Packaging-line builders keep asking us for a robot that packs trays, so I'd like us to make one: a four-axis SCARA with its own suction plate that lifts two film-covered trays at once. The trays are about 350 by 300 mm, up to 5 kg each, side by side on 320 mm centres, and it must also be able to take just one. We need 850 mm reach, 300 mm of vertical stroke and 20 kg at the wrist, gripper included. Plan on 12 lifts a minute, a quarter turn out and back each time, with the film 0 to 100 mm above the stand's top. Customers with light loads will want 350°/s at the shoulder, 550°/s at the elbow, 2.4 m/s vertically and 1,300°/s at the wrist. It should repeat within ±0.05 mm in the plane.

The cell's stand has four M12 threads on a 170 mm square and two 8 mm dowels, 55 mm in front of its centre and 93 mm to each side. The guard's roof is 1 m above the stand. The arm must cover 270° around it. Film webs run close to the base and shoulder, so nothing there may catch them. Keep it under 75 kg complete, for the small hoist. If the power fails, arm and load stay put, and it restarts without homing. Our cabinet gives 200 V, 3 kW for four servo axes; air is 5 bar. Customers' own tools need the ISO 9409-1-40-4-M6 face, 24 wires and four 6 mm air lines on the arm. The halls are dry.

We'd build 300 a year at a middle price: cost counts, but uptime counts more. We mill, turn, grind, weld, paint and assemble here. Around us are foundries, forges, moulders, sheet-metal shops, gear cutters, extruders, heat treaters, printing bureaus and board makers.

---

## What twelve lifts a minute ask of the axes

A cycle lasts 5 s. I give each quarter turn 1.2 s, which needs 4 × 1.57 / 1.2² = 4.4 rad/s². That leaves 2.6 s for four vertical moves and gripping.

With the arm straight, the shoulder turns about 30 kg·m²: 23 kg of load and shaft at 0.85 m (16.6), an estimated 21 kg of outer arm at 0.57 m (6.8), and its own rotor through 50:1 (about 6).

| Axis | Needed, peak / root mean square over the cycle | Rated / peak | Speed |
|---|---|---|---|
| Shoulder | 131 / 91 N·m | 119 / 358 N·m | 410°/s |
| Elbow, 11 kg·m² | 48 / 33 N·m | 71 / 200 N·m | 610°/s |
| Lift, 200 mm in 0.4 s | 125 N, plus up to 98 N that the balance can't match once both trays are off | 380 / 1,100 N | 2,760 mm/s |
| Roll, 0.67 kg·m² | 3 N·m | 17 / 34 N·m | 1,540°/s |

## Splitting 850 mm and choosing the drives

The outer arm carries the elbow, roll and lift motors in a row. At 500 mm, 34 mm stays free between the roll and lift motors. Two equal arms of 425 mm would make those motors overlap by 41 mm. So the inner arm is 350 mm.

| Choice | Alternative | Why it loses |
|---|---|---|
| Strain wave reducers, 50:1 | Planetary gearheads, 1 arcmin | 1 arcmin at 850 mm is 0.25 mm |
| Rack and pinion lift | Ball screw, 25 mm lead | 2.4 m/s needs 5,760 rpm; on a 25 mm screw that is 144,000 mm·rpm, beyond an ordinary ball nut |
| Air balance cylinder | Motor carries the weight | 226 N of its 380 N would be spent on holding |
| Roll motor near the elbow, two belts | Motor in the nose | Shaft, rack and cylinder already fill the nose |
| Lines inside hollow joints | Hose arch from base to arm | It stands where the film runs |

## Two joint drives around a cable hole

Each joint is a frameless 1 kW motor in line with a reducer that has its own crossed-roller bearing: size 40 at the shoulder, size 32 at the elbow. The rotor shafts have a 42 mm bore. A fixed 40 mm sleeve inside carries the harness, so the lines only twist.

The elbow needs 4,583 rpm for 550°/s, close to the 4,800 rpm its reducer takes in grease. I rate the axis at 610°/s, or 5,083 rpm, and run it in oil, with filler, drain, breather and level tube.

Thrust at the nose tilts the shoulder bearing. Weight alone gives about 326 N·m, and the bearing permits 850, so thrust with full load at full reach is limited to (850 − 326) / 0.85 = 617 N. The controller must hold it there.

## A fast lift beside a turning shaft

The 600 W motor drives a 5:1 gearhead and a 30-tooth, module 1.5 pinion: 1.91 × 5 × 0.9 / 0.0225 = 382 N. At 2,760 mm/s it turns at 5,860 rpm of its 6,000. A sprung roller presses the rack into mesh with 500 N; the teeth part with 1,100 × tan 20° = 400 N. Gearhead play leaves 0.007 mm.

The cylinder has a 32 mm bore and a 12 mm rod. At 0.35 MPa it lifts 691 × 0.35 = 242 N. Rack and rod pull on a yoke in which the 25 mm ball-spline shaft turns. Two spline nuts, with bearings 82 mm apart, carry the shaft's tilt. Polyurethane rings start to brake the shaft 3 mm beyond each end of the stroke. A lock nut, M25 × 1.5, holds the drop stop's collar on the shaft: I allow 20 kN for the worst landing, and a circlip is rated for only about 16 kN. On 5 mm of thread, three quarters of it solid and 27% lost to the ball grooves, the shear is 20,000 / (π × 23.4 × 5 × 0.75 × 0.73) = 99 MPa, which annealed bearing steel stands twice over. That landing is to be tested. At full reach it could also put up to 20,000 × 0.85 = 17,000 N·m on the shoulder bearing, less what the arm's inertia takes. That share must be worked out first, and the buffers made longer and softer if it exceeds what the bearing permits.

Roll comes through 120:22 and 50:18 belts, 15.15:1 together.

## One tray or two

Six cups serve each tray, with one ejector per cup and one valve per tray. At 0.6 bar of vacuum and 37 mm inside the lip, six cups hold 6 × 1,075 × 0.06 = 387 N against a 49 N tray, or 74 N when lifted at 5 m/s². The quarter turn drags it sideways with up to 41 N, which friction on the film must hold. Whether six ejectors still get 3 bar through one 6 mm line must be worked out from their air use. The plate with fittings weighs about 7 kg, so two trays make 17 kg. Double-solenoid valves stay as they are when power fails.

## What each process asks of the shape

| Pieces | Material | Process | Consequence |
|---|---|---|---|
| Base | Cast iron | Sand cast, milled | Parted down the middle; core held at both ends and windows |
| Inner and outer arm, yoke, lift housing | Aluminium A356, T6 | Sand cast, milled | Draft, and 2.5 mm stock on machined faces |
| Cover, two lids | ABS V0 | Injection moulded | Even walls, ribs, bosses in wells |
| Adapters, motor housings, sleeve flanges and guides, buffer seat, yoke cap | Aluminium 6061-T6 | Turned | Pilots centre one piece in the next |
| Stop bracket, bearing bridge, motor plate, carrier, suction plate | Aluminium 6061-T6 | Milled | Open pockets, round corners |
| Rotor shafts, pinion shaft, countershaft, tool flange, stop collar, steady cap | Steel C45 | Turned; bearing seats ground | Steps follow the order of fitting |
| Rocker | Steel C45 | Milled | Reamed pin holes |
| End shields | Cast iron | Turned | The sliding bearing fit stays the same when hot |
| Harness sleeves | Stainless 304 | Turned | Cone at the free end |
| Rack guide | Phosphor bronze | Milled | Bearing faces along the rack |
| Panel, hatch, bracket, retainers, spring plate | Steel DC01 | Laser cut; bracket bent | Flat blanks |
| Vent screens | Stainless 304 | Laser cut; tail pair rolled | 4 mm slits |
| Hose clamp and cap | PETG | Printed | Threaded inserts |
| Encoder board | FR4 | Etched, populated | Stands on spacers |

At 300 a year, castings need only patterns and core boxes. The cover's mould is the dear tool. Ribs, screw bosses and 28 vents come out of it in one shot.

Motors, reducers, brakes, encoders, bearings, seals, belts, pulleys, rack, pinion, ball spline, cylinder, ejectors, valves and connectors are bought.

## Lines

Power, encoder and user lines enter at the rear panel; those for the outer arm pass through both sleeves. Clips on each side of the joints keep pull off the plugs. Four air unions and a socket sit on the arm's tail, and a 24-pole socket on its cover. The gripper's own hoses run outside, along the outer arm.

## Assembly and getting at the belts

Both joint drives are built on the bench. Shoulder drive, inner arm, first sleeve, elbow drive, second sleeve and outer arm follow. Then come spline, roll drive, cylinder, second belt, lift drive, upper nut and yoke; harness, covers and suction plate go on last.

With the cover off, the lift motor draws back 30 mm and lifts out, followed by the bearing bridge and the first belt. The second belt is endless and loops round shaft, rack and cylinder. To change it, lift housing and stop bracket rise 12 mm off their dowel bushes and the belt slips under. Lift and roll are then mastered again.

## Check against the brief

| Target | Verdict |
|---|---|
| Reach 850 mm, stroke 300 mm | Met: 350 + 500 mm; 300 mm between soft limits |
| 20 kg at the wrist | Drives and bearings carry it with thrust limited as above, which isn't yet shown for a landing on the drop stop; the inner arm must be thickened, then its fatigue life tested |
| Two trays, or one | Holding force met by calculation; the ejectors' air supply is to be worked out, and if it falls short, each tray needs a second of the arm's four lines; grip on film to be tested |
| 12 lifts a minute | Met by calculation; to be tested |
| Film 0 to 100 mm up | Met: cups reach from −77 to +223 mm |
| Light-load speeds | Met: 410, 610, 1,540°/s; 2.76 m/s |
| ±0.05 mm | To be tested |
| Stand and wrist faces | Met: four 14 mm holes on a 170 mm square, 8 mm dowel holes 55 mm in front and 93 mm to each side; four M6 on a 40 mm circle, 50 mm spigot, 6 mm pin hole |
| Under a 1 m roof | Met: shaft top at 901 mm on its upper buffer |
| 270° | Met: 330°; the shoulder's new buffers may take up to 60° of it |
| 75 kg | Met: 63 kg, to be weighed |
| Nothing to catch film | Missed in part: no lines join base and arm outside, but a stop bolt stands on the base's front rim, its lug juts from the shoulder, a second bolt stands on the inner arm, plugs and cables stick out behind the base, and the gripper's hoses can catch at the outer arm. The stop and its lug must go under a smooth ring, the second bolt behind a fairing, plugs and cables under a hood, which takes room behind the base, and the hoses into a smooth sleeve close to the arm, without the loop that now stands out behind its tail |
| Power failure | Shoulder, elbow and lift have brakes, and the cups hold as long as the air supply lasts; missed for roll, which has no brake. The roll motor needs one, and a taller cover over it, since the harness runs just above the motor. The ejectors need check valves that trap the vacuum when the air fails; how long it holds on film is to be tested, and letting go will take a puff of air |
| No homing | Met: absolute encoders with backup cells |
| 200 V, 3 kW; 5 bar | 200 V met, and 5 bar too if the ejectors' lines carry enough; 3 kW not shown beyond the tray cycle, in which the shoulder peaks at 131 × 2.6 / 0.75 = 460 W and the lift at about 250 W: the motors' rated outputs alone add up to 3 kW, without losses and peaks, so the controller must cap their combined draw; the balance cylinder needs a relieving regulator in the cell, set to 3.5 bar at most |
| 24 wires, four 6 mm air lines | Met: the cover's socket has 24 poles, and 6 mm tube runs inside the robot to four 6 mm outlets on the arm. Outlets of 8 mm would suit the gripper's hoses but not a customer's 6 mm tube, so barbed nipples join those hoses to two of the outlets |
| Dry hall | Met; the vents rule out hosing down |
| Middle price | Not costed |
| Uptime | Not shown: the lives of reducers, belts, twisting lines and gripper hoses must be worked out and tested |

Of the four points below, the first two stay open; the other two must change:

- The gripper's hoses limit roll to about a quarter turn each way. The controller needs that limit, and the buyer must say whether it is enough.
- Past about 106° at the elbow the suction plate or its trays can hit the base, so the controller needs a forbidden zone, set and tried out before release.
- A full-speed shoulder runaway carries ½ × 30 × 7.16² = 769 J, more than the M12 stop bolts take. Shoulder and elbow need stops and buffers worked out for a full-speed impact.
- I estimate about 60 MPa in the inner arm at the reducers' moment limit, right at the alloy's fatigue limit. That casting needs a fatigue test first. Before that, its walls must be thickened until the stress lies clearly below the limit, which takes some of the 12 kg left under 75.

The model that follows doesn't have these changes yet. The robot can't be released until the stops, inner arm, roll brake and check valves are in and tested, and the drop stop's worst landing is worked out for the joint bearings and tested too. The film covers can wait until after the first prototype, but they too must be in before release.

design.py (build123d, millimetres) builds the pieces and their assembly, and ends with product, the parts list, where each made piece names the folder of its shop programs. Its other words: bodies: what moves as one, the first standing still; joins: how the copies of a body hold; joints: a tree, each at 0 in the pose drawn; stops: copies that meet at the end of a range; couples: gears, screws, belts and cables; springs: their two ends; cables: drawn only; order: each copy with the way it comes from, and how far; show: about six seconds of the product at work; stands: false if it is held, hung or bolted down; mounted: what a wall, door or bench holds; part_of: the larger machine; yearly: how many are made in a year; spec: the ratings, loads, sizes and flows of such a product; drives: what moves each axis; tools: tool points with their payload. Part 1 of 6:

FILE: design.py
"""Four-axis SCARA robot, 850 mm reach, 300 mm stroke, 20 kg payload, with a suction plate for two trays."""

from functools import cache
from math import acos, asin, atan2, copysign, cos, degrees, dist, hypot, pi, radians, sin, sqrt, tan
from typing import NamedTuple

from build123d import *


UP, DOWN, FORE, AFT, LEFT, RIGHT = (0, 0, 1), (0, 0, -1), (1, 0, 0), (-1, 0, 0), (0, 1, 0), (0, -1, 0)
CUT = Mode.SUBTRACT

# Metric screws: ISO 261 pitch, ISO 273 clearance hole, ISO 4762 head, key and counterbore
PITCH = {3: 0.5, 4: 0.7, 5: 0.8, 6: 1, 8: 1.25, 12: 1.75}
CLEAR = {3: 3.4, 4: 4.5, 5: 5.5, 6: 6.6, 8: 9, 12: 14}
HEAD = {3: 5.5, 4: 7, 5: 8.5, 6: 10, 8: 13}
HEX_KEY = {3: 2.5, 4: 3, 5: 4, 6: 5, 8: 6}
SINK = {3: 6.5, 4: 8, 5: 10, 6: 11, 8: 15}
PLAY, PILOT_PLAY, PRESS = 0.03, 0.08, 0.02  # on the diameter: slip fits, large pilots, outer rings in N7 seats
SLIDE, BOND = 0.02, 0.02  # outer rings in H7 seats, seats with retaining compound
CENTRING = 0.01  # the pilots of a joint drive are this tight, and their screws draw them home: the wave generator runs within 0.02 of its spline's axis
LEAD_IN = 0.5
STOCK = 2.5  # on the machined faces of castings
DRAFT, BLEND = 1.5, 2.5
RIB_T, RIB_H, RIB_DRAFT = 1.3, 7, 0.55  # of the mouldings
SCREW_WELL, WELL_DRAFT = 9.5, 2  # their screws sit deep in hollow bosses


class Holes(NamedTuple):
    """Like holes: their mouths, the way those face, and their sizes. A pitch makes them tapped."""
    at: list
    way: tuple
    d: float
    depth: float
    through: bool = True
    pitch: float = 0
    sink: tuple = (0, 0)
    reamed: bool = False


def tapped(m, at, way, depth, through=False, pitch=0):
    return Holes(at, way, m, depth, through, pitch or PITCH[m])


def clear(m, at, way, depth, sunk=0):
    return Holes(at, way, CLEAR[m], depth, sink=(SINK[m], sunk) if sunk else (0, 0))


def polar(r, angle, x=0, y=0):
    return x + r * cos(radians(angle)), y + r * sin(radians(angle))


def ring(pcd, count, start=0, x=0, y=0):
    return [polar(pcd / 2, start + 360 * k / count, x, y) for k in range(count)]


def pairs(xs, y):
    return [(x, side * y) for x in xs for side in (1, -1)]


def level(points, z):
    return [(x, y, z) for x, y in points]


def upright(x, points):
    return [(x, y, z) for y, z in points]


# ---- Axes. Heights count from the mounting face; the base's front is -x.
INNER_LENGTH, OUTER_LENGTH = 350, 500
J1_RANGE, J2_RANGE, T_RANGE, STROKE = 165, 147, 360, 300
J1_POSE, J2_POSE, T_POSE, Z_POSE = 59, 51, 70, 97
OVERTRAVEL = 3  # from each end of the stroke to its buffer
Z_ENDS = (Z_POSE - STROKE - OVERTRAVEL, Z_POSE + OVERTRAVEL)


# ---- Joint drives: z = 0 is the circular spline's face, the motor lies toward -z
class Drive(NamedTuple):
    screw: int
    ring_d: float
    ring_pcd: float
    spline_d: float
    spline_pcd: float
    length: float
    neck: float
    cam_d: float
    adapter_d: float
    adapter_pcd: float
    stack: float


J1 = Drive(6, 170, 158, 135, 122, 51, 18, 100, 194, 181, 53)  # size 40 silk-hat unit, in grease
J2 = Drive(5, 142, 132, 110, 100, 42, 14, 80, 138, 126, 33)  # size 32 silk-hat unit, in oil for its 5100 rpm
REDUCTION = 50
J1_LEVEL, J2_LEVEL = 296, 390
ADAPTER_T, ADAPTER_HUB, ADAPTER_LIP = 16, 22, 3
HOUSING_D, HOUSING_PILOT, STATOR_D, STATOR_BORE, WINDING_D, WINDING = 98, 86, 90, 65, 82, 9
STACK_START, STACK_TO_SHIELD = 37, 20  # the slack of the stator's leads lies behind the end winding
ROTOR_D, ROTOR_BORE, ROTOR_SHOULDER, SHAFT_BORE, HUB_BORE, SHAFT_NOSE = 64, 54, 56.5, 42, 48, 22
SHIELD_D, SHIELD_T, SHIELD_RIM, SHIELD_SPIGOT, TIE_SCREWS = 113, 15, 8, 3, ring(104, 4, 67.5)
BRAKE_D, BRAKE_T, BRAKE_PCD, ENCODER_T, ENCODER_HUB, DISC_HUB = 92, 22, 81, 12, 18, 54
PILOT_D, PILOT_H = 62, 2  # centres the brake in the end shield, the encoder in the brake and the guide in the encoder
ROTOR_BEARING, SHAFT_SEAL, SLEEVE_SEAL = (50, 72, 12), (50, 65, 7), (45, 55, 7)  # 6910; DIN 3760 seals
ROTOR_BALL_PCD, ROTOR_BALL, ROTOR_GROOVE = 61, 6.35, 6.4
ROTOR_HUB, ROTOR_JOURNAL, ROTOR_SEAT = (HUB_BORE - BOND) / 2, ROTOR_BEARING[0] / 2 + 0.004, ROTOR_BEARING[1] - PRESS
ROTOR_TRACK, TRACK_CONE, TRACK_GAP = SLEEVE_SEAL[0] / 2, (1, 3), 1  # the shaft's end runs in a seal that stands still in the sleeve flange
RETAINER, RETAINER_SCREWS, RETAINER_NIP = (67, 85.5, 1.5), ring(79, 4), 0.1  # clamps the front bearing's outer ring, which stands proud of its seat
WAVE_SPRING, WAVES, WAVE_ROOM, WAVE_FREE = (63, 71, 0.8), 5, 3, 4.2  # 400 N on the rear bearing, against a generator thrust of 285 N at most
HUB_FACE, STATOR_SEAT = RETAINER_NIP - ADAPTER_HUB, STATOR_D + 2 * PLAY
SLEEVE_D, SLEEVE_BORE, SLEEVE_SEAT, SLEEVE_CONE, SHELF_T = 40, 37, 9, (1, 4), 10
SLEEVE_R, SPIGOT_R = (SLEEVE_D - 0.05) / 2, (PILOT_D - PLAY) / 2
MOUNT_HUB, MOUNT_D, MOUNT_T, MOUNT_PCD, MOUNT_O_RING = 60, 80, 3, 73, 62  # the sleeve's flange
GUTTER_R, GUTTER_Z, WEEP_R, WEEP_D = 26, 1, 24, 2.5  # what passes the seal drains off here, away from brake and encoder
GUIDE_D, GUIDE_T, GUIDE_H, GUIDE_BUSH = 88, 12, 19.5, (SLEEVE_D + 0.15, 44, 5)
GROMMET, GROMMET_LIP = (36, 38, 3), (44, 1.5)
CORD, GROOVE_W, GROOVE_DEPTH = 1.5, 2.2, 1.15  # ISO 3601 face groove
ROTOR_KEY, ROTOR_KEYSEAT, CAM_KEY_Z = (5, 3, 14), 1.6, 11  # DIN 6885-3
SOCKET_ANGLE, SOCKET_Z, SOCKET_FLAT, SOCKET_FLAT_W, SOCKET_SCREWS = 22.5, 11, 47.5, 16, (-9, 9)
HOUSING_DOWEL, HOUSING_DOWEL_R = (3, 8), 46
OIL_ANGLE, OIL_Z, OIL_R, OIL_WAY = 112.5, -5, 36, 3
BREATHER_R, BREATHER_D, BREATHER_H, PORT_REACH = 57.5, 14, 40, 5  # it stands under the motor's connector
CLIP_BORE, CLIP_W, CLIP_T, CLIP_REACH, CLIP_FACE = 26, 15, 2, 22, 24  # DIN 3016 clips hold the harness on each side of J1 and J2
CLIP_RISE = CLIP_BORE / 2 + CLIP_T


def shield_z(j):
    return -STACK_START - j.stack - STACK_TO_SHIELD


def tail_z(j):
    return shield_z(j) - SHIELD_T - BRAKE_T - ENCODER_HUB


def sleeve_length(j):
    return j.length + SLEEVE_SEAT - shield_z(j) + SHIELD_T + BRAKE_T + ENCODER_T + GUIDE_T + SLEEVE_CONE[1]


def spline_o_ring(j):
    return j.cam_d + 7


def output_o_ring(j):
    return j.ring_pcd - 26


def key_levels(j):
    return CAM_KEY_Z, shield_z(j) - SHIELD_T - BRAKE_T / 2


def adapter_holes(j):
    rim = level(ring(j.adapter_pcd, 8), -ADAPTER_T)
    return dict(spline=clear(j.screw, level(ring(j.spline_pcd, 8), -ADAPTER_T), DOWN, ADAPTER_T, j.screw + 0.5),
                tie=tapped(5, level(TIE_SCREWS, -ADAPTER_T), DOWN, 9.5),
                retainer=tapped(3, level(RETAINER_SCREWS, HUB_FACE), DOWN, 7.5),
                dowel=Holes(level([polar(-HOUSING_DOWEL_R, SOCKET_ANGLE)], -ADAPTER_T), DOWN, HOUSING_DOWEL[0], HOUSING_DOWEL[1] / 2, False, reamed=True),
                rim=clear(6, rim, DOWN, ADAPTER_T) if j is J1 else tapped(5, rim, DOWN, ADAPTER_T, True))


def housing_holes(j):
    z = shield_z(j) + SOCKET_Z
    return dict(leads=Holes([(SOCKET_FLAT, 0, z)], FORE, 10, 3),
                socket=tapped(3, [(SOCKET_FLAT, y, z) for y in SOCKET_SCREWS], FORE, 4, True),
                dowel=Holes([(-HOUSING_DOWEL_R, 0, -ADAPTER_T)], UP, HOUSING_DOWEL[0] + 0.1, HOUSING_DOWEL[1] / 2 + 1, False))


def oil_way(angle):
    """From a plugged port in the adapter's rim to the air over the oil."""
    port = tapped(5, level([polar(J2.adapter_d / 2, angle)], OIL_Z), (*polar(1, angle), 0), 8)
    return [port, Holes(port.at, port.way, OIL_WAY, J2.adapter_d / 2 - OIL_R, False), Holes(level([polar(OIL_R, angle)], 0), UP, OIL_WAY + 1, 2.5 - OIL_Z, False)]


FILL_WAY, VENT_WAY = oil_way(OIL_ANGLE), oil_way(SOCKET_ANGLE)
BREATHER_HOLE = tapped(6, level([polar(BREATHER_R, SOCKET_ANGLE)], -ADAPTER_T), DOWN, 7.5)
OIL_HOLES = [*FILL_WAY, *VENT_WAY, BREATHER_HOLE]
MOUNT_HOLES = clear(3, level(ring(MOUNT_PCD, 3), SHELF_T + MOUNT_T), UP, MOUNT_T)
WEEP_HOLE = Holes([(-WEEP_R, 0, SHELF_T + MOUNT_T)], UP, WEEP_D, SHELF_T + MOUNT_T - GUTTER_Z)
SHIELD_HOLES = dict(tie=clear(5, level(TIE_SCREWS, -SHIELD_RIM), DOWN, SHIELD_RIM),
                    brake=tapped(4, level(ring(BRAKE_PCD, 3), -SHIELD_T), DOWN, 9.5))
GUIDE_HOLES = clear(3, level(ring(BRAKE_PCD, 3, 60), -GUIDE_T), DOWN, GUIDE_T)

# ---- Base
FOOT_HALF, FOOT_T, FOOT_R, FOOT_BOLTS, FOOT_SEAT, FOOT_SEAT_D = 104, 25, 19, 85, 21.5, 21
RELIEF_W, RELIEF_H, FOOT_WASHER = 70, 5, (13, 20, 2)
BASE_TOP, BASE_SHELF_T, BASE_THROAT = 301, 18, 164
# The column flares toward the front, and its flanks run on tangents into the back, which swells into the bulge.
# Rows: height; radius and middle of the column; reach of the back, y and radius of its two corners, and its draft from the parting y = 0
COLUMN = [(-10, 100, 0, 108.5, 49, 10, 1.5), (110, 100, 0, 108.5, 49, 10, 1.5), (123, 100, 0, 109, 49, 11, 2), (133, 100, 0, 116, 47, 18, 4), (146, 100, 0, 148, 39, 49, 4),
          (158, 100.5, -0.5, 158.5, 37, 58, 2), (180, 101, -1, 158.5, 37, 58, 1.5), (238, 105.5, -4, 158.5, 37, 58, 1.5), (255, 107.5, -5.5, 151, 32, 63, 3),
          (268, 109.5, -6.5, 122, 14, 86, 5), (277, 111, -7, 108, 4, 102, 4), (289, 113, -8, 106, 3, 107, 2), (310, 117, -10, 108, 3, 111, 2)]
COLUMN_ROOM = [(-30, 93, 0, 93, 49, 10, 1.5), (110, 93, 0, 93, 49, 10, 1.5), (125, 93, 0, 94, 49, 11, 2), (138, 93, 0, 108, 46, 18, 4), (149, 93, 0, 135, 44, 39, 4),
               (160, 93.5, -0.5, 142, 43, 45, 2), (180, 94, -1, 142, 43, 45, 1.5), (238, 98.5, -4, 142, 43, 45, 1.5), (252, 100, -5, 137, 36, 52, 3), (264, 102, -6, 110, 12, 80, 5)]
PANEL_X, HATCH_X, LOFT_STEP = 106, 156, 9
PANEL_Z, HATCH_Z, PANEL_SIZE, WINDOW_SIZE, PANEL_T = 80, 198, (104, 86), (82, 68), 3
PANEL_SCREWS = pairs((-47, 47), 30) + [(-47, 0), (47, 0)]
STOP_RADIUS, STOP_D, STOP_H, LUG_RADIUS, LUG_R, LUG_TOP = 110, 23, 18, 102, 12, 320  # lug and stop of J1 meet 3 degrees past the range
STOP_THREAD, BOSS_D, BASE_CLIP = (12, 15), 17, (-76, 0, 45)
BASE_SEAT, PANEL_TOP = J1_LEVEL - ADAPTER_T, PANEL_Z + PANEL_SIZE[1] / 2 + 3
BASE_HOLES = dict(bolts=clear(12, level(pairs((-FOOT_BOLTS, FOOT_BOLTS), FOOT_BOLTS), 0), DOWN, FOOT_T),
                  dowels=Holes(level([(-55, 93), (-55, -93)], 0), DOWN, 8, 10, False, reamed=True),
                  adapter=tapped(6, level(ring(J1.adapter_pcd, 8), BASE_SEAT), UP, 11),
                  stop=tapped(STOP_THREAD[0], [(-STOP_RADIUS, 0, BASE_TOP)], UP, STOP_THREAD[1] + 3),
                  clip=tapped(5, [BASE_CLIP], DOWN, 9.5),
                  panel=tapped(4, upright(PANEL_X, [(y, PANEL_Z + z) for y, z in PANEL_SCREWS]), FORE, 8.5),
                  hatch=tapped(4, upright(HATCH_X, [(y, HATCH_Z + z) for y, z in PANEL_SCREWS]), FORE, 8.5))

# Connector panel and battery hatch, seen from outside
MAIN_AT, USER_AT, EARTH_AT = (-19, -11), (21, 0), (10, -25)
UNIONS_AT, BALANCE_AT, UNION_REACH = [(21 * (k - 1.5), 24) for k in range(4)], (31, -24), 10
MAIN_D, MAIN_FLANGE, MAIN_SCREWS = 30, 42, 32
BOARD_SIZE, BOARD_AT, BOARD_SCREWS, BOARD_LIFT = (74, 30, 1.6), (0, 17), pairs((-33, 33), 11), 8
HOLDER_SIZE, HOLDER_AT, HOLDER_SCREWS = (58, 33, 13), (0, -16), [(-15, 0), (15, 0)]
PANEL_HOLES = dict(main=tapped(3, level(ring(MAIN_SCREWS * sqrt(2), 4, 45, *MAIN_AT), PANEL_T), UP, PANEL_T, True),
                   earth=tapped(5, level([EARTH_AT], PANEL_T), UP, PANEL_T, True),
                   unions=tapped(12, level(UNIONS_AT, PANEL_T), UP, PANEL_T, True, 1),
                   balance=tapped(14, level([BALANCE_AT], PANEL_T), UP, PANEL_T, True, 1),
                   user=tapped(20, level([USER_AT], PANEL_T), UP, PANEL_T, True, 1))
HATCH_HOLES = dict(board=tapped(3, [(x + BOARD_AT[0], y + BOARD_AT[1], 0) for x, y in BOARD_SCREWS], DOWN, PANEL_T, True),
                   holder=tapped(3, [(x + HOLDER_AT[0], y + HOLDER_AT[1], 0) for x, y in HOLDER_SCREWS], DOWN, PANEL_T, True))

# ---- Inner arm: x runs from J1 to J2
SHOULDER_R, ELBOW_R, NECK_R, INNER_WALL = 94, 79, 91, 7
INNER_SIDE, SIDE_BLEND, DRUM_BLEND = 16, 50, 10  # between the reducers the side walls are thicker, and blend into their drums and both openings
NECK_Z, INNER_BOTTOM, INNER_SEAM, INNER_TOP = 304, 324, 384, 400
SHOULDER_LID_END, ELBOW_LID_START, ELBOW_LID_INSET = 140, 190, 4
LID_WALL, SHOULDER_LID_DEPTH, ELBOW_LID_DEPTH = 3, 12, 18
GATE_PAD = (0.4, 12, 2)  # on a lid's square end: the gate is trimmed flush with it
SHOULDER_SEAT, ELBOW_SEAT = J1_LEVEL + J1.length, J2_LEVEL - J2.length
ELBOW_STOP_X = 186  # meets the outer arm's flank 2.5 degrees past the range
INNER_EARTH, INNER_CLIP = (112, 45, 347), (96, -CLIP_REACH, 359)
FILLER_ANGLE = -45  # a key reaches the J2 oil plug through this hole
SUMP_R, SUMP_FACE = 46, (13, 1)
DIP_AT, DIP_BOSS = (255, -SUMP_R), 14  # a clear tube from the sump ends under this plug; with it out, the oil stands 20 below the arm's top
SHOULDER_POSTS = [polar(78, 150), polar(78, -150), *pairs([122], 70)]
ELBOW_POSTS = [polar(59, 30, INNER_LENGTH), polar(59, -30, INNER_LENGTH), *pairs([210], 64)]


def sump_port(m, y):
    return tapped(m, [(INNER_LENGTH, y, ELBOW_SEAT - SHELF_T - 1)], DOWN, SHELF_T + 1, True)._replace(sink=SUMP_FACE)


INNER_HOLES = dict(shoulder=clear(6, level(ring(J1.ring_pcd, 12, 15), SHOULDER_SEAT + SHELF_T + 5), UP, SHELF_T + 5, 5),
                   elbow=clear(5, level(ring(J2.ring_pcd, 12, 15, INNER_LENGTH), ELBOW_SEAT - SHELF_T - 5), DOWN, SHELF_T + 5, 5),
                   shoulder_lid=tapped(4, level(SHOULDER_POSTS, INNER_SEAM), UP, 9.5),
                   elbow_lid=tapped(4, level(ELBOW_POSTS, INNER_BOTTOM), DOWN, 9.5),
                   shoulder_sleeve=tapped(3, level(ring(MOUNT_PCD, 3, 180), SHOULDER_SEAT + SHELF_T), UP, 6),
                   elbow_sleeve=tapped(3, level(ring(MOUNT_PCD, 3, 0, INNER_LENGTH), ELBOW_SEAT - SHELF_T), DOWN, 6),
                   drain=sump_port(5, SUMP_R),
                   gauge=sump_port(6, -SUMP_R),
                   dip=tapped(6, level([DIP_AT], INNER_TOP), UP, DIP_BOSS, True),
                   filler=Holes(level([polar(ELBOW_R, FILLER_ANGLE, INNER_LENGTH)], J2_LEVEL - OIL_Z), (*polar(1, FILLER_ANGLE), 0), CLEAR[5], 9),
                   earth=tapped(5, [INNER_EARTH], UP, 11),
                   clip=tapped(5, [INNER_CLIP], UP, 9.5),
                   elbow_stop=tapped(STOP_THREAD[0], [(ELBOW_STOP_X, 0, INNER_TOP)], UP, STOP_THREAD[1] + 3, True))

# ---- Outer arm: x runs from J2 to the shaft
FRAME_ROWS = [(403, 75.5, 54), (425, 77.5, 61), (455, 79.3, 66.3), (487, 80.5, 69.5)]  # height, tail radius, nose radius
FRAME_BOTTOM, FRAME_TOP = FRAME_ROWS[0][0], FRAME_ROWS[-1][0]
TAIL_WALL, NOSE_WALL, FLOOR_T = 7, 5, 5
RIM = (477, 79.5, 68)  # milled above this height, for the cover's skirt
BULKHEADS, DECK_END, DECK_TOP, BELT_WAY, BELT_SILL = (284, 361), 372, 476, 70, 437  # two bulkheads and a deck close the arm against twist
NOSE_RIBS, RIB_TOP = [((396, 53), (480, 28)), ((OUTER_LENGTH, 53), (OUTER_LENGTH, 34))], 435
FRAME_SEAT, FRAME_SEAT_T, FRAME_THROAT = J2_LEVEL + ADAPTER_T, 10, 115
PLUG_NOTCH_AT, PLUG_NOTCH = polar(54, -SOCKET_ANGLE), 24  # the arm lifts off over the motor's connector
SCALLOP_R, SCALLOP_FOOT, SCALLOP_LEAN = 45, 73, 8.5  # the hollow in the tail's right flank
CHIN_R, CHIN_Z, CHIN_FLARE, CHIN_BORE = 42, 386, 31, 77
NUT_Z, NUT_SEAT, NUT_BOSS_D, NUT_BOSS_TOP = 392, 425, 95, 436  # the spline's housing lies above the upper buffer
NUT_BODY, NUT_BODY_H, NUT_FLANGE, NUT_FLANGE_T, NUT_PCD, NUT_D, NUT_LENGTH, NUT_TOP_PCD = 56, 22, 72, 6, 64, 42, 71, 34  # rotary ball spline 25
RACK_X, CYLINDER_X, CYLINDER_SEAT, CYLINDER_TURN = 448, 407, 428, 25
RACK_SLOT, LUG_WAY = (20, 22, 4.5), (RACK_X - 16, RACK_X + 10.5, -20, 11, 6.5)  # the yoke's lug comes close under the floor at the top of the stroke
TAIL_PORT_Z, TAIL_PORT_R, TAIL_PORTS = 428, 77.7, (208, 190, 170, 152)
TAIL_SOCKET_Z, TAIL_SOCKET_R, TAIL_SOCKET_ANGLE = 441, 78.5, 218


# Roll drive: a 3GT belt, 120:22, and a 5GT belt, 50:18
class Belt(NamedTuple):
    pitch: float
    length: float
    width: float
    back: float
    pitch_line: float
    tooth: float
    small: int
    large: int


def centres(belt):
    free = belt.length - belt.pitch * (belt.small + belt.large) / 2
    return (free + sqrt(free**2 - 2 * (belt.pitch * (belt.large - belt.small) / pi) ** 2)) / 4


BELT_1, BELT_2 = Belt(3, 453, 15, 1.3, 0.38, 1.14, 22, 120), Belt(5, 730, 25, 1.9, 0.57, 1.93, 18, 50)
COUNTER_X = OUTER_LENGTH - centres(BELT_2)
ROLL_MOTOR_X = COUNTER_X - centres(BELT_1)  # 34 behind the lift motor, which needs 30 to leave its gearhead
STAGE_1_Z, STAGE_2_Z, BELT_PLAY, RIM_T, RIM_H = 411.5, 441, 1, 1, 2.5
PAD_Z, PAD_Y, PAD_R, PAD_FACE, PAD_INSET, SLOT_TRAVEL = 429, 53, 8, (38, 24, 11), 2.5, 5
MOTOR_PLATE_T, MOTOR_PLATE_SLOTS, MOTOR_PLATE_SIZE = 8, pairs((-24, 24), 39), (66, 92)
CARRIER_T, CARRIER_R, CARRIER_SLOTS, CARRIER_WAY = 10, 5, pairs((-117, -59), PAD_Y), (32, 44)
CARRIER_CORNERS = [(42, 45), (-53, 55), (-138, 55), (-138, -55), (-53, -55), (42, -45)]
JACK_LUGS, JACK_LUG, JACK_Z, JACK_LENGTH = [(-63, -14), (40, -41)], (10, 14, 20), 15, 35
LOWER_BEARING, UPPER_BEARING, COUNTER_SEAT, COUNTER_KEY = (15, 28, 7), (10, 26, 8), 12, (4, 4, 25)  # 6902; 6000; DIN 6885
BRIDGE_Z, BRIDGE_SIZE, BRIDGE_WAY, BRIDGE_FLOAT, BRIDGE_DOWEL = PAD_Z + CARRIER_T, (36, 70, 40), (42, 30), 0.3, (4, 12)
BRIDGE_SCREWS, BRIDGE_DOWELS, DOWEL_TRAVEL = pairs([0], 28), [(11, 28), (-11, -28)], 1  # the second dowel stands in a slot that points at the first
WHEEL_WEB, WHEEL_FLANGE, WHEEL_SCREWS, WEB_T = 417, 36, ring(27, 4, 45), 5
SERVO, SERVO_PILOT, SERVO_PCD, SERVO_FLANGE_T, SERVO_SHAFT, SERVO_FLAT = 60, 50, 70, 7, (14, 30), 6  # 60 mm servo flange
ROLL_MOTOR_LENGTH, LIFT_MOTOR_LENGTH, GEARHEAD_LENGTH, GEARHEAD_PILOT, GEARHEAD_BORE, GEARHEAD_RATIO = 110, 145, 55, 40, 14, 5
MOTOR_PLATE_HOLES = tapped(5, level(ring(SERVO_PCD, 4, 45), MOTOR_PLATE_T), UP, MOTOR_PLATE_T, True)
CARRIER_HOLES = dict(motor=tapped(5, [(x - centres(BELT_1), y, CARRIER_T) for x, y in MOTOR_PLATE_SLOTS], UP, CARRIER_T, True),
                     bridge=tapped(5, level(BRIDGE_SCREWS, CARRIER_T), UP, CARRIER_T, True),
                     dowels=Holes(level(BRIDGE_DOWELS, CARRIER_T), UP, BRIDGE_DOWEL[0], BRIDGE_DOWEL[1] / 2, False, reamed=True))
JACK_HOLES = [tapped(5, [(x + way[0] * JACK_LUG[0] / 2, y, JACK_Z)], way, JACK_LUG[0], True) for (x, y), way in zip(JACK_LUGS, (FORE, AFT))]
BRIDGE_HOLES = dict(screws=clear(5, level(BRIDGE_SCREWS, BRIDGE_SIZE[2]), UP, BRIDGE_SIZE[2], 9),
                    dowel=Holes(level(BRIDGE_DOWELS[:1], 0), DOWN, BRIDGE_DOWEL[0] + 0.02, BRIDGE_DOWEL[1] / 2 + 1, False, reamed=True))
COUNTERSHAFT_HOLES = tapped(4, level(WHEEL_SCREWS, WEB_T), DOWN, WEB_T, True)

# Lift drive: rack and pinion
MODULE, PINION_TEETH, PINION_W, BACKLASH = 1.5, 30, 20, 0.005  # hardened and ground teeth; the sprung back roller keeps both flanks in touch
RACK_W, RACK_T, RACK_LENGTH, RACK_GAPS, GAPS_BELOW = 15, 12, 500, 83, 27
RACK_LINE = RACK_T / 2 - MODULE
PINION_Y, PINION_Z = RACK_LINE + MODULE * PINION_TEETH / 2, 510
PINION_BEARING, PINION_KEY, PINION_SHAFT_X, ROLLER = (15, 28, 7), (5, 5, 18), 357, (8, 24, 15)  # 6902; DIN 6885; NATR 8
PINION_SEAT, PINION_COLLAR, RETAINER_R = 17, 19, 17.5
ROLLER_Y = -(RACK_T + ROLLER[1]) / 2
BED_X, BED_HALF, BED_Z, BED_T, HOUSING_TOP = (375, 477), 61, 470, 8, 541
WALL_X, WALL_Y, CHEEKS, CHEEK_Y = (375, 385), (-3, 60), ((427, 437), (459, 466)), (-32, 47)
BED_SKIN, BED_WEB, WALL_DRAFT, WALL_ROOT, PLATE_PAD_Z = 480, (34, 42, 489), 1.1, 1, 495  # as cast, the walls are thicker at the root by their draft
CHEEK_SPAN, CHEEK_MIDDLES = (CHEEKS[0][0], CHEEKS[1][1]), [sum(cheek) / 2 for cheek in CHEEKS]
BED_NOTCHES = [(CHEEK_SPAN[1], BED_X[1] + 6, -28, 28, 4.5), (BED_X[0] - 6, WALL_X[1] + 1, -18, -7, 4.5)]  # round the stop bracket; for the balance hose
ROCKER_SIZE, ROCKER_Y, ROCKER_ARM, ROCKER_WAY = (21.8, 60), (-13.5, 10), 22, (ROLLER[2] + 0.1, 28, 3)  # about the roller: the pivot is one arm below it, the spring one above
ROCKER_LIFT, ROLLER_PIN, PIVOT_PIN = 0.55, (ROLLER[0], 20), (8, 36)  # degrees to the spring plate: the teeth part by 0.2 at most
MESH_WIRE, MESH_D, MESH_COILS, MESH_FREE, MESH_FITTED = 2.2, 12, 5, 25, 20  # 250 N, so 500 N at the roller; the peak thrust parts the teeth with 400 N
SPRING_PLATE, SPRING_PLATE_T, SPRING_PLATE_SCREWS = (425, 469, 497, 540, 3), 3, [(x, z) for x in CHEEK_MIDDLES for z in (503, 523)]
RACK_GUIDE_Y, RACK_GUIDE_H, RACK_GUIDE_WAY, RACK_GUIDE_SCREWS = 16, 14, (RACK_W + 0.1, RACK_T + 6, 3), pairs(CHEEK_MIDDLES, 11)
BED_SCREWS, BED_BUSH = pairs((396, 468), PAD_Y), (6.3, 8, 9)
BED_DOWELS, BUSH_SEAT, BUSH_ROOM, BUSH_TRAVEL = BED_SCREWS[::3], 6, 3.5, 1  # of two dowel bushes, the second stands in a slot that points at the first
PINION_KEYS = [(369, GEARHEAD_BORE), (RACK_X, PINION_SEAT)]
STOP_Z, STOP_FACE, STOP_TOP, STOP_BOSS, STOP_EAR, STOP_EAR_T, STOP_HOLE = 479, 520, 535, 66, 15, 25, 28
STOP_EARS = [*pairs([0], PAD_Y), (PAD_Y, 0)]  # two on dowel bushes; the third keeps the bracket from rocking along the arm
STOP_SCREWS, STOP_WASHER = [(OUTER_LENGTH + x, y) for x, y in STOP_EARS], (6.4, 12, 1.6)
STEADY_Z, STEADY_NUT, STEADY_BEARING, STEADY_SEAT = 476, (40, 50), (40, 52, 7), 511  # a second spline nut, in a 6808, takes the shaft's tilt
STEADY_COLLAR, STEADY_RING = (43.5, 3), (38.5, 43.1, 1.5)  # the nut's collar lies over the inner ring, a snap ring under it
STEADY_CAP_T, STEADY_CROWN, STEADY_SCREWS = 8, 51, ring(59, 4, 45)
STOP_HOLES = dict(dowels=Holes(level(STOP_EARS[:2], STOP_Z + STOP_EAR_T), UP, BED_BUSH[1] + 0.01, STOP_EAR_T, reamed=True),
                  front=clear(6, level(STOP_EARS[2:], STOP_Z + STOP_EAR_T), UP, STOP_EAR_T),
                  cap=tapped(3, level(STEADY_SCREWS, STOP_FACE), UP, 9))
STEADY_CAP_HOLES = clear(3, level(STEADY_SCREWS, STEADY_CAP_T), UP, STEADY_CAP_T)
DOWEL_LEVELS = [(BED_DOWELS, BED_Z), (STOP_SCREWS[:2], STOP_Z)]
NOSE_SCREWS = pairs(CHEEK_MIDDLES[:1], 25)  # the cover's front bosses stand on the rear cheek
LIFT_HOLES = dict(bed=clear(5, level(BED_SCREWS, BED_Z + BED_T + 5), UP, BED_T + 5, 5),
                  cover=tapped(4, level(NOSE_SCREWS, HOUSING_TOP), UP, 9.5),
                  gearhead=tapped(5, upright(WALL_X[0], ring(SERVO_PCD, 4, 45, PINION_Y, PINION_Z)), AFT, WALL_X[1] + WALL_ROOT - WALL_X[0], True),
                  retainer=tapped(4, upright(CHEEKS[1][1], ring(2 * RETAINER_R, 2, 90, PINION_Y, PINION_Z)), FORE, 7, True),
                  pivot=Holes([(CHEEK_SPAN[1], ROLLER_Y, PINION_Z - ROCKER_ARM)], FORE, PIVOT_PIN[0] - PRESS, CHEEK_SPAN[1] - CHEEK_SPAN[0] + STOCK, reamed=True),  # its fit alone keeps the pin in
                  plate=tapped(3, [(x, CHEEK_Y[0], z) for x, z in SPRING_PLATE_SCREWS], RIGHT, 8),
                  guide=tapped(3, level(RACK_GUIDE_SCREWS, HOUSING_TOP), UP, 7))
ROCKER_HOLES = dict(roller=Holes([(ROCKER_SIZE[0] / 2, 0, 0)], FORE, ROLLER_PIN[0], ROCKER_SIZE[0], reamed=True),
                    pivot=Holes([(ROCKER_SIZE[0] / 2, 0, -ROCKER_ARM)], FORE, PIVOT_PIN[0] + PLAY, ROCKER_SIZE[0], reamed=True),
                    spring=Holes([(0, ROCKER_Y[0], ROCKER_ARM)], RIGHT, MESH_D + 0.5, CHEEK_Y[0] + MESH_FITTED - ROLLER_Y - ROCKER_Y[0], False))
RACK_GUIDE_HOLES = dict(screws=clear(3, level(RACK_GUIDE_SCREWS, RACK_GUIDE_H), UP, RACK_GUIDE_H),
                        grease=tapped(6, [(RACK_X, RACK_GUIDE_Y, RACK_GUIDE_H / 2)], LEFT, RACK_GUIDE_Y - RACK_GUIDE_WAY[1] / 2, True))
CYLINDER_D, CYLINDER_BORE, CYLINDER_CAP, CYLINDER_LENGTH, CYLINDER_WAY, ROD_D = 33.6, 32, 37.5, 402, 41, 12
CYLINDER_NOSE, ROD_END = (26, 1.5, 13), (10, 1.25, 16)  # thread, pitch, length
CYLINDER_NUT, CYLINDER_GAP = (32, 4), 1  # the cylinder is turned until its port stands under the bed's notch, and a jam nut locks it there
CYLINDER_BOSS_Z = CYLINDER_SEAT - CYLINDER_GAP - CYLINDER_NUT[1]
FLOAT_D, FLOAT_H, FLOAT_STUD, FLOAT_DEPTH = 21, 19, 10, 10  # the floating joint between rod and yoke

# Harness bracket: a bent portal ahead of the J2 motor, which carries the last clip and the cover's tail
BOSS_Z, OUTER_EARTH = 433, (68, 17)
BRACKET_X, BRACKET_BACK, BRACKET_TOP, BRACKET_T, BRACKET_BEND, BRACKET_LIP = 62, 74, 556, 3, 3, 9
BRACKET_HALF, BRACKET_STANCE, BRACKET_LEG, BRACKET_BEAM = 44, 52, 14, 22
BRACKET_FEET, TAIL_SCREWS = pairs([BRACKET_X], BRACKET_STANCE), pairs([BRACKET_X], 37)
BRACKET_HOLES = dict(clip=tapped(5, [(BRACKET_X, -CLIP_REACH, BRACKET_TOP)], UP, BRACKET_T, True),
                     cover=tapped(4, level(TAIL_SCREWS, BRACKET_TOP), UP, BRACKET_T, True),
                     feet=clear(5, level(BRACKET_FEET, BOSS_Z), DOWN, BRACKET_T))

# Cover
COVER_TAIL_R, COVER_NOSE_R, COVER_WALL, COVER_DRAFT = 84, 73, 2.5, 3
COVER_RIM, BAND_TOP, BAND_STEP, COVER_TOP = 478, 490, 1.5, 593.5
CROWN_START, CROWN_R = 218, 1040
CREASE_TAIL, CREASE_NOSE, FLANK_TAIL, FLANK_NOSE = 566, 499, 42, 32  # heights of the crease; lean of the flank above it
CREASE_R, CROWN_EDGE_R = 16, 12
CROWN_RIBS, FLANK_RIBS, FLANK_RIB_T = (100, 154, 235, 280, 325, 370), (14, 34, 165, 200, 420, 465), 1  # the first two on the flank back the hose clamp
VENT_W, VENT_PITCH, VENT_R = 18, 21.5, 2.5
REAR_VENTS = [(69 + VENT_PITCH * k, 520, 556 - k) for k in range(4)]  # middle, sill, head
TAIL_VENTS = [(REAR_VENTS[0][0] - VENT_PITCH * k, *REAR_VENTS[0][1:]) for k in (5, 4)]  # the row goes on behind the hose clamp
FRONT_VENTS = [(234 + VENT_PITCH * k, 515, head) for k, head in enumerate((546, 545, 543, 541, 539, 536, 533, 529))]
SCREEN_T, SCREEN_SLIT, SCREEN_PITCH, SCREEN_LAP, SCREEN_BOND = 1.5, 4, 13, 8, 0.1
TAIL_SCREEN_R, TAIL_SCREEN_ARC, TAIL_SLIT_ARC, TAIL_SCREEN_AT = 76.3, 42, 32, 112
WELL_D, WELL_Z = 58, 539  # the cover dips round the shaft
LAMP_X, SWITCH_X, USER_X = 132, 171, 204
CLAMP_X, CLAMP_Z, CLAMP_SIZE, CLAMP_SCREWS, CLAMP_SINK = 24, 528, (21, 64, 11), (-24, 24), 5
CLAMP_LINES, CLAMP_SQUEEZE = [(14, 8), (5, 8), (-4, 6), (-11, 6)], 0.4  # place and diameter of each hose and lead
COVER_PORTS = [(LAMP_X, 22.5), (SWITCH_X, 16.5), (USER_X, 20.5), (CYLINDER_X, 42), (OUTER_LENGTH, 50)]
COVER_CEILING, COVER_HOLE = COVER_TOP - COVER_WALL, 5
COVER_SEATS = [(TAIL_SCREWS, BRACKET_TOP), (NOSE_SCREWS, HOUSING_TOP)]
INSERT = (4, 5, 5)
BREAK_AT, BREAK_SIZE, BREAK_SCREWS, BREAK_FOOT, BREAK_TOP = (322, -30), (44, 20, 20), (-26, 26), 3, 34  # the cover's leads unplug here
FRAME_PADS = [(COUNTER_X + x, y) for x, y in CARRIER_SLOTS]
PAD_LEVELS = [(FRAME_PADS, PAD_Z), (BED_SCREWS, BED_Z), (STOP_SCREWS, STOP_Z)]
FRAME_HOLES = dict(adapter=clear(5, level(ring(J2.adapter_pcd, 8), FRAME_SEAT + FRAME_SEAT_T + 3), UP, FRAME_SEAT_T + 3, 3),
                   pads=tapped(5, level(FRAME_PADS, PAD_Z), UP, 12.5),
                   bed=tapped(5, level(BED_SCREWS, BED_Z), UP, 18.5),
                   stop=tapped(6, level(STOP_SCREWS, STOP_Z), UP, 20),
                   socket=tapped(3, [(BREAK_AT[0] + x, BREAK_AT[1], DECK_TOP) for x in BREAK_SCREWS], UP, FLOOR_T, True),
                   bracket=tapped(5, level(BRACKET_FEET, BOSS_Z), UP, 12.5),
                   earth=tapped(5, level([OUTER_EARTH], BOSS_Z), UP, 11),
                   cylinder=tapped(CYLINDER_NOSE[0], [(CYLINDER_X, 0, CYLINDER_BOSS_Z)], UP, CYLINDER_BOSS_Z - FRAME_BOTTOM, True, CYLINDER_NOSE[1]),
                   nut=tapped(4, level(ring(NUT_PCD, 6, 30, OUTER_LENGTH), NUT_SEAT), DOWN, NUT_BOSS_TOP - NUT_SEAT, True))
TAIL_HOLES = [tapped(12, level([polar(TAIL_PORT_R + 0.5, a)], TAIL_PORT_Z), (*polar(1, a), 0), TAIL_WALL + 2, True, 1) for a in TAIL_PORTS]
TAIL_SOCKET_HOLE = tapped(12, level([polar(TAIL_SOCKET_R + 0.5, TAIL_SOCKET_ANGLE)], TAIL_SOCKET_Z), (*polar(1, TAIL_SOCKET_ANGLE), 0), TAIL_WALL + 2, True, 1)
SERVICE_HOLE = tapped(12, [(132, -76, 438)], RIGHT, 10, True)  # a spare port, plugged
FLANK_HOLES = tapped(5, [(62, -74.3, 411), (165, -71, 415), (448, -59.7, 411)], RIGHT, 9)  # for the user's hose clips, plugged

# ---- Shaft group
SHAFT_D, SHAFT_HOLE, SHAFT_LENGTH, SHAFT_PLAIN, SHAFT_END = 25, 18, 590, 75, 23
TOOL_Z, PLATE_TOP = 205, 210
YOKE_Z, YOKE_UNDER, YOKE_TOP, YOKE_R, YOKE_TAIL_R, YOKE_CONE_R, YOKE_CONE = 247, 261, 274, 31, 11, 30, 30
YOKE_LUG, YOKE_LUG_R = (-64, -47, -15, -RACK_T / 2, 291), 2  # x, y and top
YOKE_KNEE, YOKE_TAPER, YOKE_EDGE = -33, 3, 2  # from the knee the arm's underside rises toward the tail
YOKE_BEARING, YOKE_SEAT, YOKE_THROAT = (25, 42, 9), 255, 39  # two 7905 A back to back, load centres 28 apart
LOCK_NUT = (1.5, 38, 7)  # KM 5: pitch, diameter, height
CAP_T, CAP_GAP, CAP_PCD, CIRCLIP = 4, 0.4, 51, (23.9, 28.6, 1.2)  # the cap bears on the outer rings only; DIN 471
CAP_RIM, CAP_DISH = 8, 47  # the rim meets the buffer; the dish clears the spline nut
BUFFER, DROP_BUFFER = (48, 62, 30), (26, 40, 30)  # a runaway with the full payload, 87 J, squeezes the upper one 10.4 of the 12 that are free
BUFFER_Z = YOKE_TOP + CAP_RIM + Z_ENDS[1]
BUFFER_SEAT_T, BUFFER_SPIGOT = NUT_SEAT - NUT_FLANGE_T - BUFFER_Z - BUFFER[2], 2
COLLAR_D, COLLAR_H, SLIT = 40, 20, 1.5
FLANGE_D, FLANGE_T, FLANGE_HUB, FLANGE_H, CROSS_CUT = 56, 13, 40, 39, (14, 16)
FLANGE_PCD, FLANGE_SPIGOT, FLANGE_RECESS, FLANGE_STEP, FLANGE_PIN = 40, 50, 25, 6, (6, 12)  # ISO 9409-1-40-4-M6
YOKE_HOLES = dict(cap=tapped(3, level(ring(CAP_PCD, 4, 45), YOKE_TOP), UP, 7),
                  rod=tapped(ROD_END[0], [(CYLINDER_X - OUTER_LENGTH, 0, YOKE_TOP)], UP, YOKE_TOP - YOKE_UNDER, True, ROD_END[1]),
                  rack=clear(8, [(RACK_X - OUTER_LENGTH, 0, YOKE_UNDER)], DOWN, YOKE_TOP - YOKE_UNDER, 6))
CAP_HOLES = clear(3, level(ring(CAP_PCD, 4, 45), CAP_RIM), UP, CAP_RIM, CAP_RIM - CAP_T)
BUFFER_SEAT_HOLES = clear(4, level(ring(NUT_PCD, 6, 30), 0), DOWN, BUFFER_SEAT_T, 4.5)
RACK_HOLE = tapped(8, [(0, 0, 0)], DOWN, 16)
FLANGE_HOLES = dict(screws=tapped(6, level(ring(FLANGE_PCD, 4, 45), 0), DOWN, 8.5), pin=Holes([(FLANGE_PCD / 2, 0, 0)], DOWN, FLANGE_PIN[0] + 0.01, 7, False, reamed=True))
SHAFT_FLAT, SHAFT_FLAT_Z = 11, 27
FLANGE_SET_HOLE = tapped(5, [(0, FLANGE_HUB / 2, SHAFT_FLAT_Z)], LEFT, 9, True)


def pinch_holes(m, x, heights, d):
    """The screws across a collar's slit: counterbored on one side, tapped on the other."""
    return [clear(m, [(x, d / 2, z) for z in heights], LEFT, d / 2, d / 2 - 6), tapped(m, [(x, 0, z) for z in heights], LEFT, d / 2 - 4, True)]


COLLAR_PINCH, FLANGE_PINCH = pinch_holes(4, 16, [5.5, 14.5], COLLAR_D), pinch_holes(4, 16, [21.5, 33], FLANGE_HUB)

# ---- Suction plate
PLATE_SIZE, PLATE_R = (324, 540, 12), 14
CUP_COLUMNS, CUP_ROWS = (-138, 0, 138), (-252, -66, 66, 252)
CUPS = [(x, y) for x in CUP_COLUMNS for y in CUP_ROWS]
EJECTOR_HEAD, EJECTOR_STEM, EJECTOR_H, EJECTOR_SCREWS, BELLOWS_H, LIP_H = (36, 22, 23), 24, 36, [(11, 6), (-11, -6)], 21, 15
EJECTOR_BARREL, EJECTOR_INLET, EJECTOR_OUTLET, EJECTOR_AIR_Z, EJECTOR_SWING, SILENCER_LENGTH = 20, 40, 32, -11, 20, 45
VALVES, VALVE_BASE, VALVE_SCREWS, VALVE_AIR_Z, VALVE_BOSS = [(-32, -194), (-36, 184)], (40, 66, 19), 20, 11, 3
VALVE_BODY, VALVE_BODY_X, COIL_D, COIL_X, COIL_Y, COIL_Z = (19, 66, 29), 7, 17, 23, 13, 33
COIL_EXIT = COIL_X + COIL_D / 2 + 2
MANIFOLD_SIZE, MANIFOLD_PORTS = (20, 76, 16), (6, 18, 30)
FEEDS, HAND_HOLES = [(-148, -154), (-148, 154)], [(-85, -115), (-85, 115)]
BOX_AT, BOX_SIZE, BOX_SCREWS = (109, -172), (52, 130, 33), 55
BOX_PORTS = [(x, y) for y in (-48, -22, 4, 30) for x in (-13, 13)]
PLATE_FLOOR = PLATE_SIZE[2] - (PLATE_TOP - TOOL_Z)


def ejector_place(x, y):
    """The silencers point outward. Those of the near row and of the middle column are swung away from their tray's feed, clear of the tubes."""
    away = 1 if y > FEEDS[y > 0][1] else -1
    swing = away * EJECTOR_SWING * (x == 0 or y == CUP_ROWS[0])
    return Pos(x, y) * Rot(0, 0, swing if x > 0 else 180 - swing)


PLATE_HOLES = dict(flange=clear(6, level(ring(FLANGE_PCD, 4, 45), 0), DOWN, PLATE_FLOOR),
                   pin=Holes([(FLANGE_PCD / 2, 0, 0)], DOWN, FLANGE_PIN[0], PLATE_FLOOR, reamed=True),
                   ejectors=clear(4, [tuple((ejector_place(*cup) * Pos(*at, PLATE_SIZE[2])).position) for cup in CUPS for at in EJECTOR_SCREWS], UP, PLATE_SIZE[2]),
                   units=clear(4, level([(x, y + s * VALVE_SCREWS) for x, y in VALVES for s in (1, -1)] + [(BOX_AT[0], BOX_AT[1] + s * BOX_SCREWS) for s in (1, -1)], 0), DOWN, PLATE_SIZE[2]),
                   feeds=tapped(12, level(FEEDS, PLATE_SIZE[2]), UP, PLATE_SIZE[2], True, 1))
HAND_HOLE_D = 44


# ---- Features that many pieces share
def chamfered(profile):
    """A profile's corners; one with a third number is chamfered by that much."""
    points = []
    for before, (r, z, *size), after in zip(profile[-1:] + profile, profile, profile[1:] + profile):
        for other in (before, after) if size else ():
            far = hypot(other[0] - r, other[1] - z)
            if size[0] < far:
                points.append((r + (other[0] - r) * size[0] / far, z + (other[1] - z) * size[0] / far))
        points += [] if size else [(r, z)]
    return points


def polygon(points, plane=Plane.XY):
    face = Face(Wire.make_polygon(points))
    return plane * (face if face.normal_at().Z > 0 else -face)


def turn(profile, mode=Mode.ADD, at=Pos()):
    """Revolves a profile of (radius, z) about the z axis of at."""
    revolve(at * polygon(chamfered(profile), Plane.XZ), Axis.Z.located(at), mode=mode)


def turned(profile):
    with BuildPart() as part:
        turn(profile)
    return part.part


def disc(d, z0, z1, at=((0, 0),), mode=Mode.ADD, plane=Plane.XY, taper=0):
    extrude([plane * Pos(x, y, z0) * Face(Wire.make_circle(d / 2)) for x, y in at], z1 - z0, taper=taper, mode=mode)

def rectangle(x0, x1, y0, y1, r=0):
    face = polygon([(x0, y0), (x1, y0), (x1, y1), (x0, y1)])
    return face.fillet_2d(r, face.vertices()) if r else face


def centred(w, h, r=0):
    return rectangle(-w / 2, w / 2, -h / 2, h / 2, r)


def slab(face, z0, z1, mode=Mode.ADD, plane=Plane.XY, taper=0):
    extrude(plane * Pos(0, 0, z0) * face, z1 - z0, taper=taper, mode=mode)


def hexagon(across):
    return polygon(ring(across / cos(pi / 6), 6, 30))


def stadium(r0, r1, length):
    """Two circles, at x = 0 and x = length, and their tangents."""
    angle = 90 - degrees(asin((r0 - r1) / length))
    a, b, c, d = polar(r0, angle), polar(r0, -angle), polar(r1, -angle, length), polar(r1, angle, length)
    return Face(Wire([Edge.make_three_point_arc(a, (-r0, 0), b), Edge.make_line(b, c), Edge.make_three_point_arc(c, (length + r1, 0), d), Edge.make_line(d, a)]))


def obround(w, length):
    return Pos((w - length) / 2, 0) * stadium(w / 2, w / 2, length - w)


def mouths(holes, lift=0):
    return [Location(Plane(p, z_dir=holes.way)) * Pos(0, 0, lift) for p in holes.at]


def seats(holes, lift=0):
    return mouths(holes, lift - holes.sink[1])


def tap_drill(holes):
    return round(holes.d - holes.pitch + 0.001, 1)


def drill(*groups):
    for h in groups:
        steps = [h.sink] * bool(h.sink[0]) + [(h.d, h.depth)]
        if not h.through and (h.pitch or h.reamed):
            steps.append((tap_drill(h), h.depth + 3 * h.pitch) if h.pitch else (h.d - 0.2, h.depth + 1))
        for d, depth in steps:
            extrude([place * Face(Wire.make_circle(d / 2)) for place in mouths(h)], -depth, mode=CUT)


def seat(d, mouth, floor, at=Pos()):
    """A bore with a lead-in at its mouth."""
    inward = LEAD_IN if floor > mouth else -LEAD_IN
    turn([(0, mouth), (d / 2 + LEAD_IN, mouth), (d / 2, mouth + inward), (d / 2, floor), (0, floor)], CUT, at)


def groove(bore, face, inward, at=Pos()):
    r, floor = bore / 2 - 0.2, face + inward * GROOVE_DEPTH
    turn([(r, face), (r + GROOVE_W, face), (r + GROOVE_W, floor), (r, floor)], CUT, at)


def tube_profile(bore, d, z0, z1, *edge):
    return [(bore / 2, z0, *edge), (d / 2, z0, *edge), (d / 2, z1, *edge), (bore / 2, z1, *edge)]


def along(a, b):
    """Where a sketch lies that runs from a toward b."""
    return Pos(a) * Rot(0, 0, degrees(atan2(b[1] - a[1], b[0] - a[0])))


def ribs(spans, height, t=RIB_T):
    """Takes ribs from the room under a moulding; each runs from a to b, and hangs down to z."""
    extrude([Pos(0, 0, z) * along(a, b) * rectangle(0, dist(a, b), -t / 2, t / 2) for a, b, z in spans], height, taper=-RIB_DRAFT, mode=CUT)


def screw_wells(places, floor, top, wall):
    """Sinks wells into a moulding; with wall, their bosses into the room under it."""
    r, z = SCREW_WELL / 2 + wall, floor - wall
    well = turned([(0, z), (r, z, 0.4 + wall / 3), (r + (top - z) * tan(radians(WELL_DRAFT)), top), (0, top)])
    add([Pos(at) * well for at in places], mode=CUT)


def keyseat(key, z, floor):
    slab(Pos(0, z) * Rot(0, 0, 90) * obround(key[0], key[2]), floor, floor + key[1], CUT, Plane.YZ)


def edges_at(shape, z):
    return [e for e in shape.edges() if all(abs((e @ t).Z - z) < 0.01 for t in (0, 0.3, 0.5, 1))]


def creases(shape):
    """The edges at which two faces meet at an angle."""
    sides = {}
    for face in shape.faces():
        for edge in face.edges():
            sides.setdefault(edge, []).append(face)
    return [edge for edge, faces in sides.items() if faces[0].normal_at(edge @ 0.5).get_angle(faces[-1].normal_at(edge @ 0.5)) > 20]


# ---- Base
def even(rows):
    """Rows at even steps along the back, on curves that pass through the given ones and never overshoot them."""
    steps = [hypot(b[0] - a[0], b[3] - a[3]) for a, b in zip(rows, rows[1:])]
    rates = [[(v - u) / h for u, v in zip(a, b)] for a, b, h in zip(rows, rows[1:], steps)]
    slopes = [rates[0], *([2 * p * q / (p + q) if p * q > 0 else 0 for p, q in zip(a, b)] for a, b in zip(rates, rates[1:])), rates[-1]]
    out, count = [], round(sum(steps) / LOFT_STEP)
    for i in range(count + 1):
        s, k = i * sum(steps) / count, 0
        while k < len(steps) - 1 and s > steps[k]:
            s, k = s - steps[k], k + 1
        t, h = s / steps[k], steps[k]
        out.append([(1 + 2 * t) * (1 - t) ** 2 * a + t * (1 - t) ** 2 * h * p + t * t * (3 - 2 * t) * b + t * t * (t - 1) * h * q for a, b, p, q in zip(rows[k], rows[k + 1], slopes[k], slopes[k + 1])])
    return out


def column_section(z, r, middle, back, side, corner, draft):
    """The column's round, a tangent flank, a round corner and half the back, and the same mirrored."""
    x = back - corner
    flank = degrees(atan2(side, x - middle) + acos((r - corner) / hypot(x - middle, side)))
    ridge = (x + (corner + side * sin(radians(draft))) / cos(radians(draft)), 0)
    edges = []
    for way in (1, -1):
        front, quarter = ([polar(r, way * angle, middle) for angle in (a, (a + b) / 2, b)] for a, b in ((180, 105), (105, flank)))
        rear = [polar(corner, way * angle, x, way * side) for angle in (flank, (flank + draft) / 2, draft)]
        runs = [front, quarter, [quarter[-1], rear[0]], rear, [rear[-1], ridge]]
        edges += [(Edge.make_line if len(run) == 2 else Edge.make_three_point_arc)(*level(run[::way], z)) for run in runs[::way]]
    return Face(Wire(edges))


def column(rows):
    loft([column_section(*row) for row in even(rows)])


@cache
def base_outside():
    lean = FOOT_HALF * tan(radians(1.1))

    def gabled(low, high):
        return polygon([(FOOT_HALF * y, z + way * abs(y) * lean) for z, way in ((low, 1), (high, -1)) for y in (-2 * way, 0, 2 * way)], Plane.YZ)

    with BuildPart() as base:
        plan = polygon([(FOOT_HALF - lean, -FOOT_HALF), (FOOT_HALF, 0), (FOOT_HALF - lean, FOOT_HALF), (-FOOT_HALF, FOOT_HALF), (-FOOT_HALF - lean, 0), (-FOOT_HALF, -FOOT_HALF)])
        slab(plan.fillet_2d(FOOT_R, [v for v in plan.vertices() if abs(v.Y) > 1]), -2 * STOCK, FOOT_T)
        extrude(gabled(-4 * STOCK, FOOT_T), 200, both=True, mode=Mode.INTERSECT)
        column(COLUMN)
        disc(2 * COLUMN[0][1] + 7, FOOT_T - 3, FOOT_T + 4, taper=32)
        extrude(gabled(-STOCK - lean, BASE_TOP + 2 * STOCK), 200, both=True, mode=Mode.INTERSECT)
    return base.part
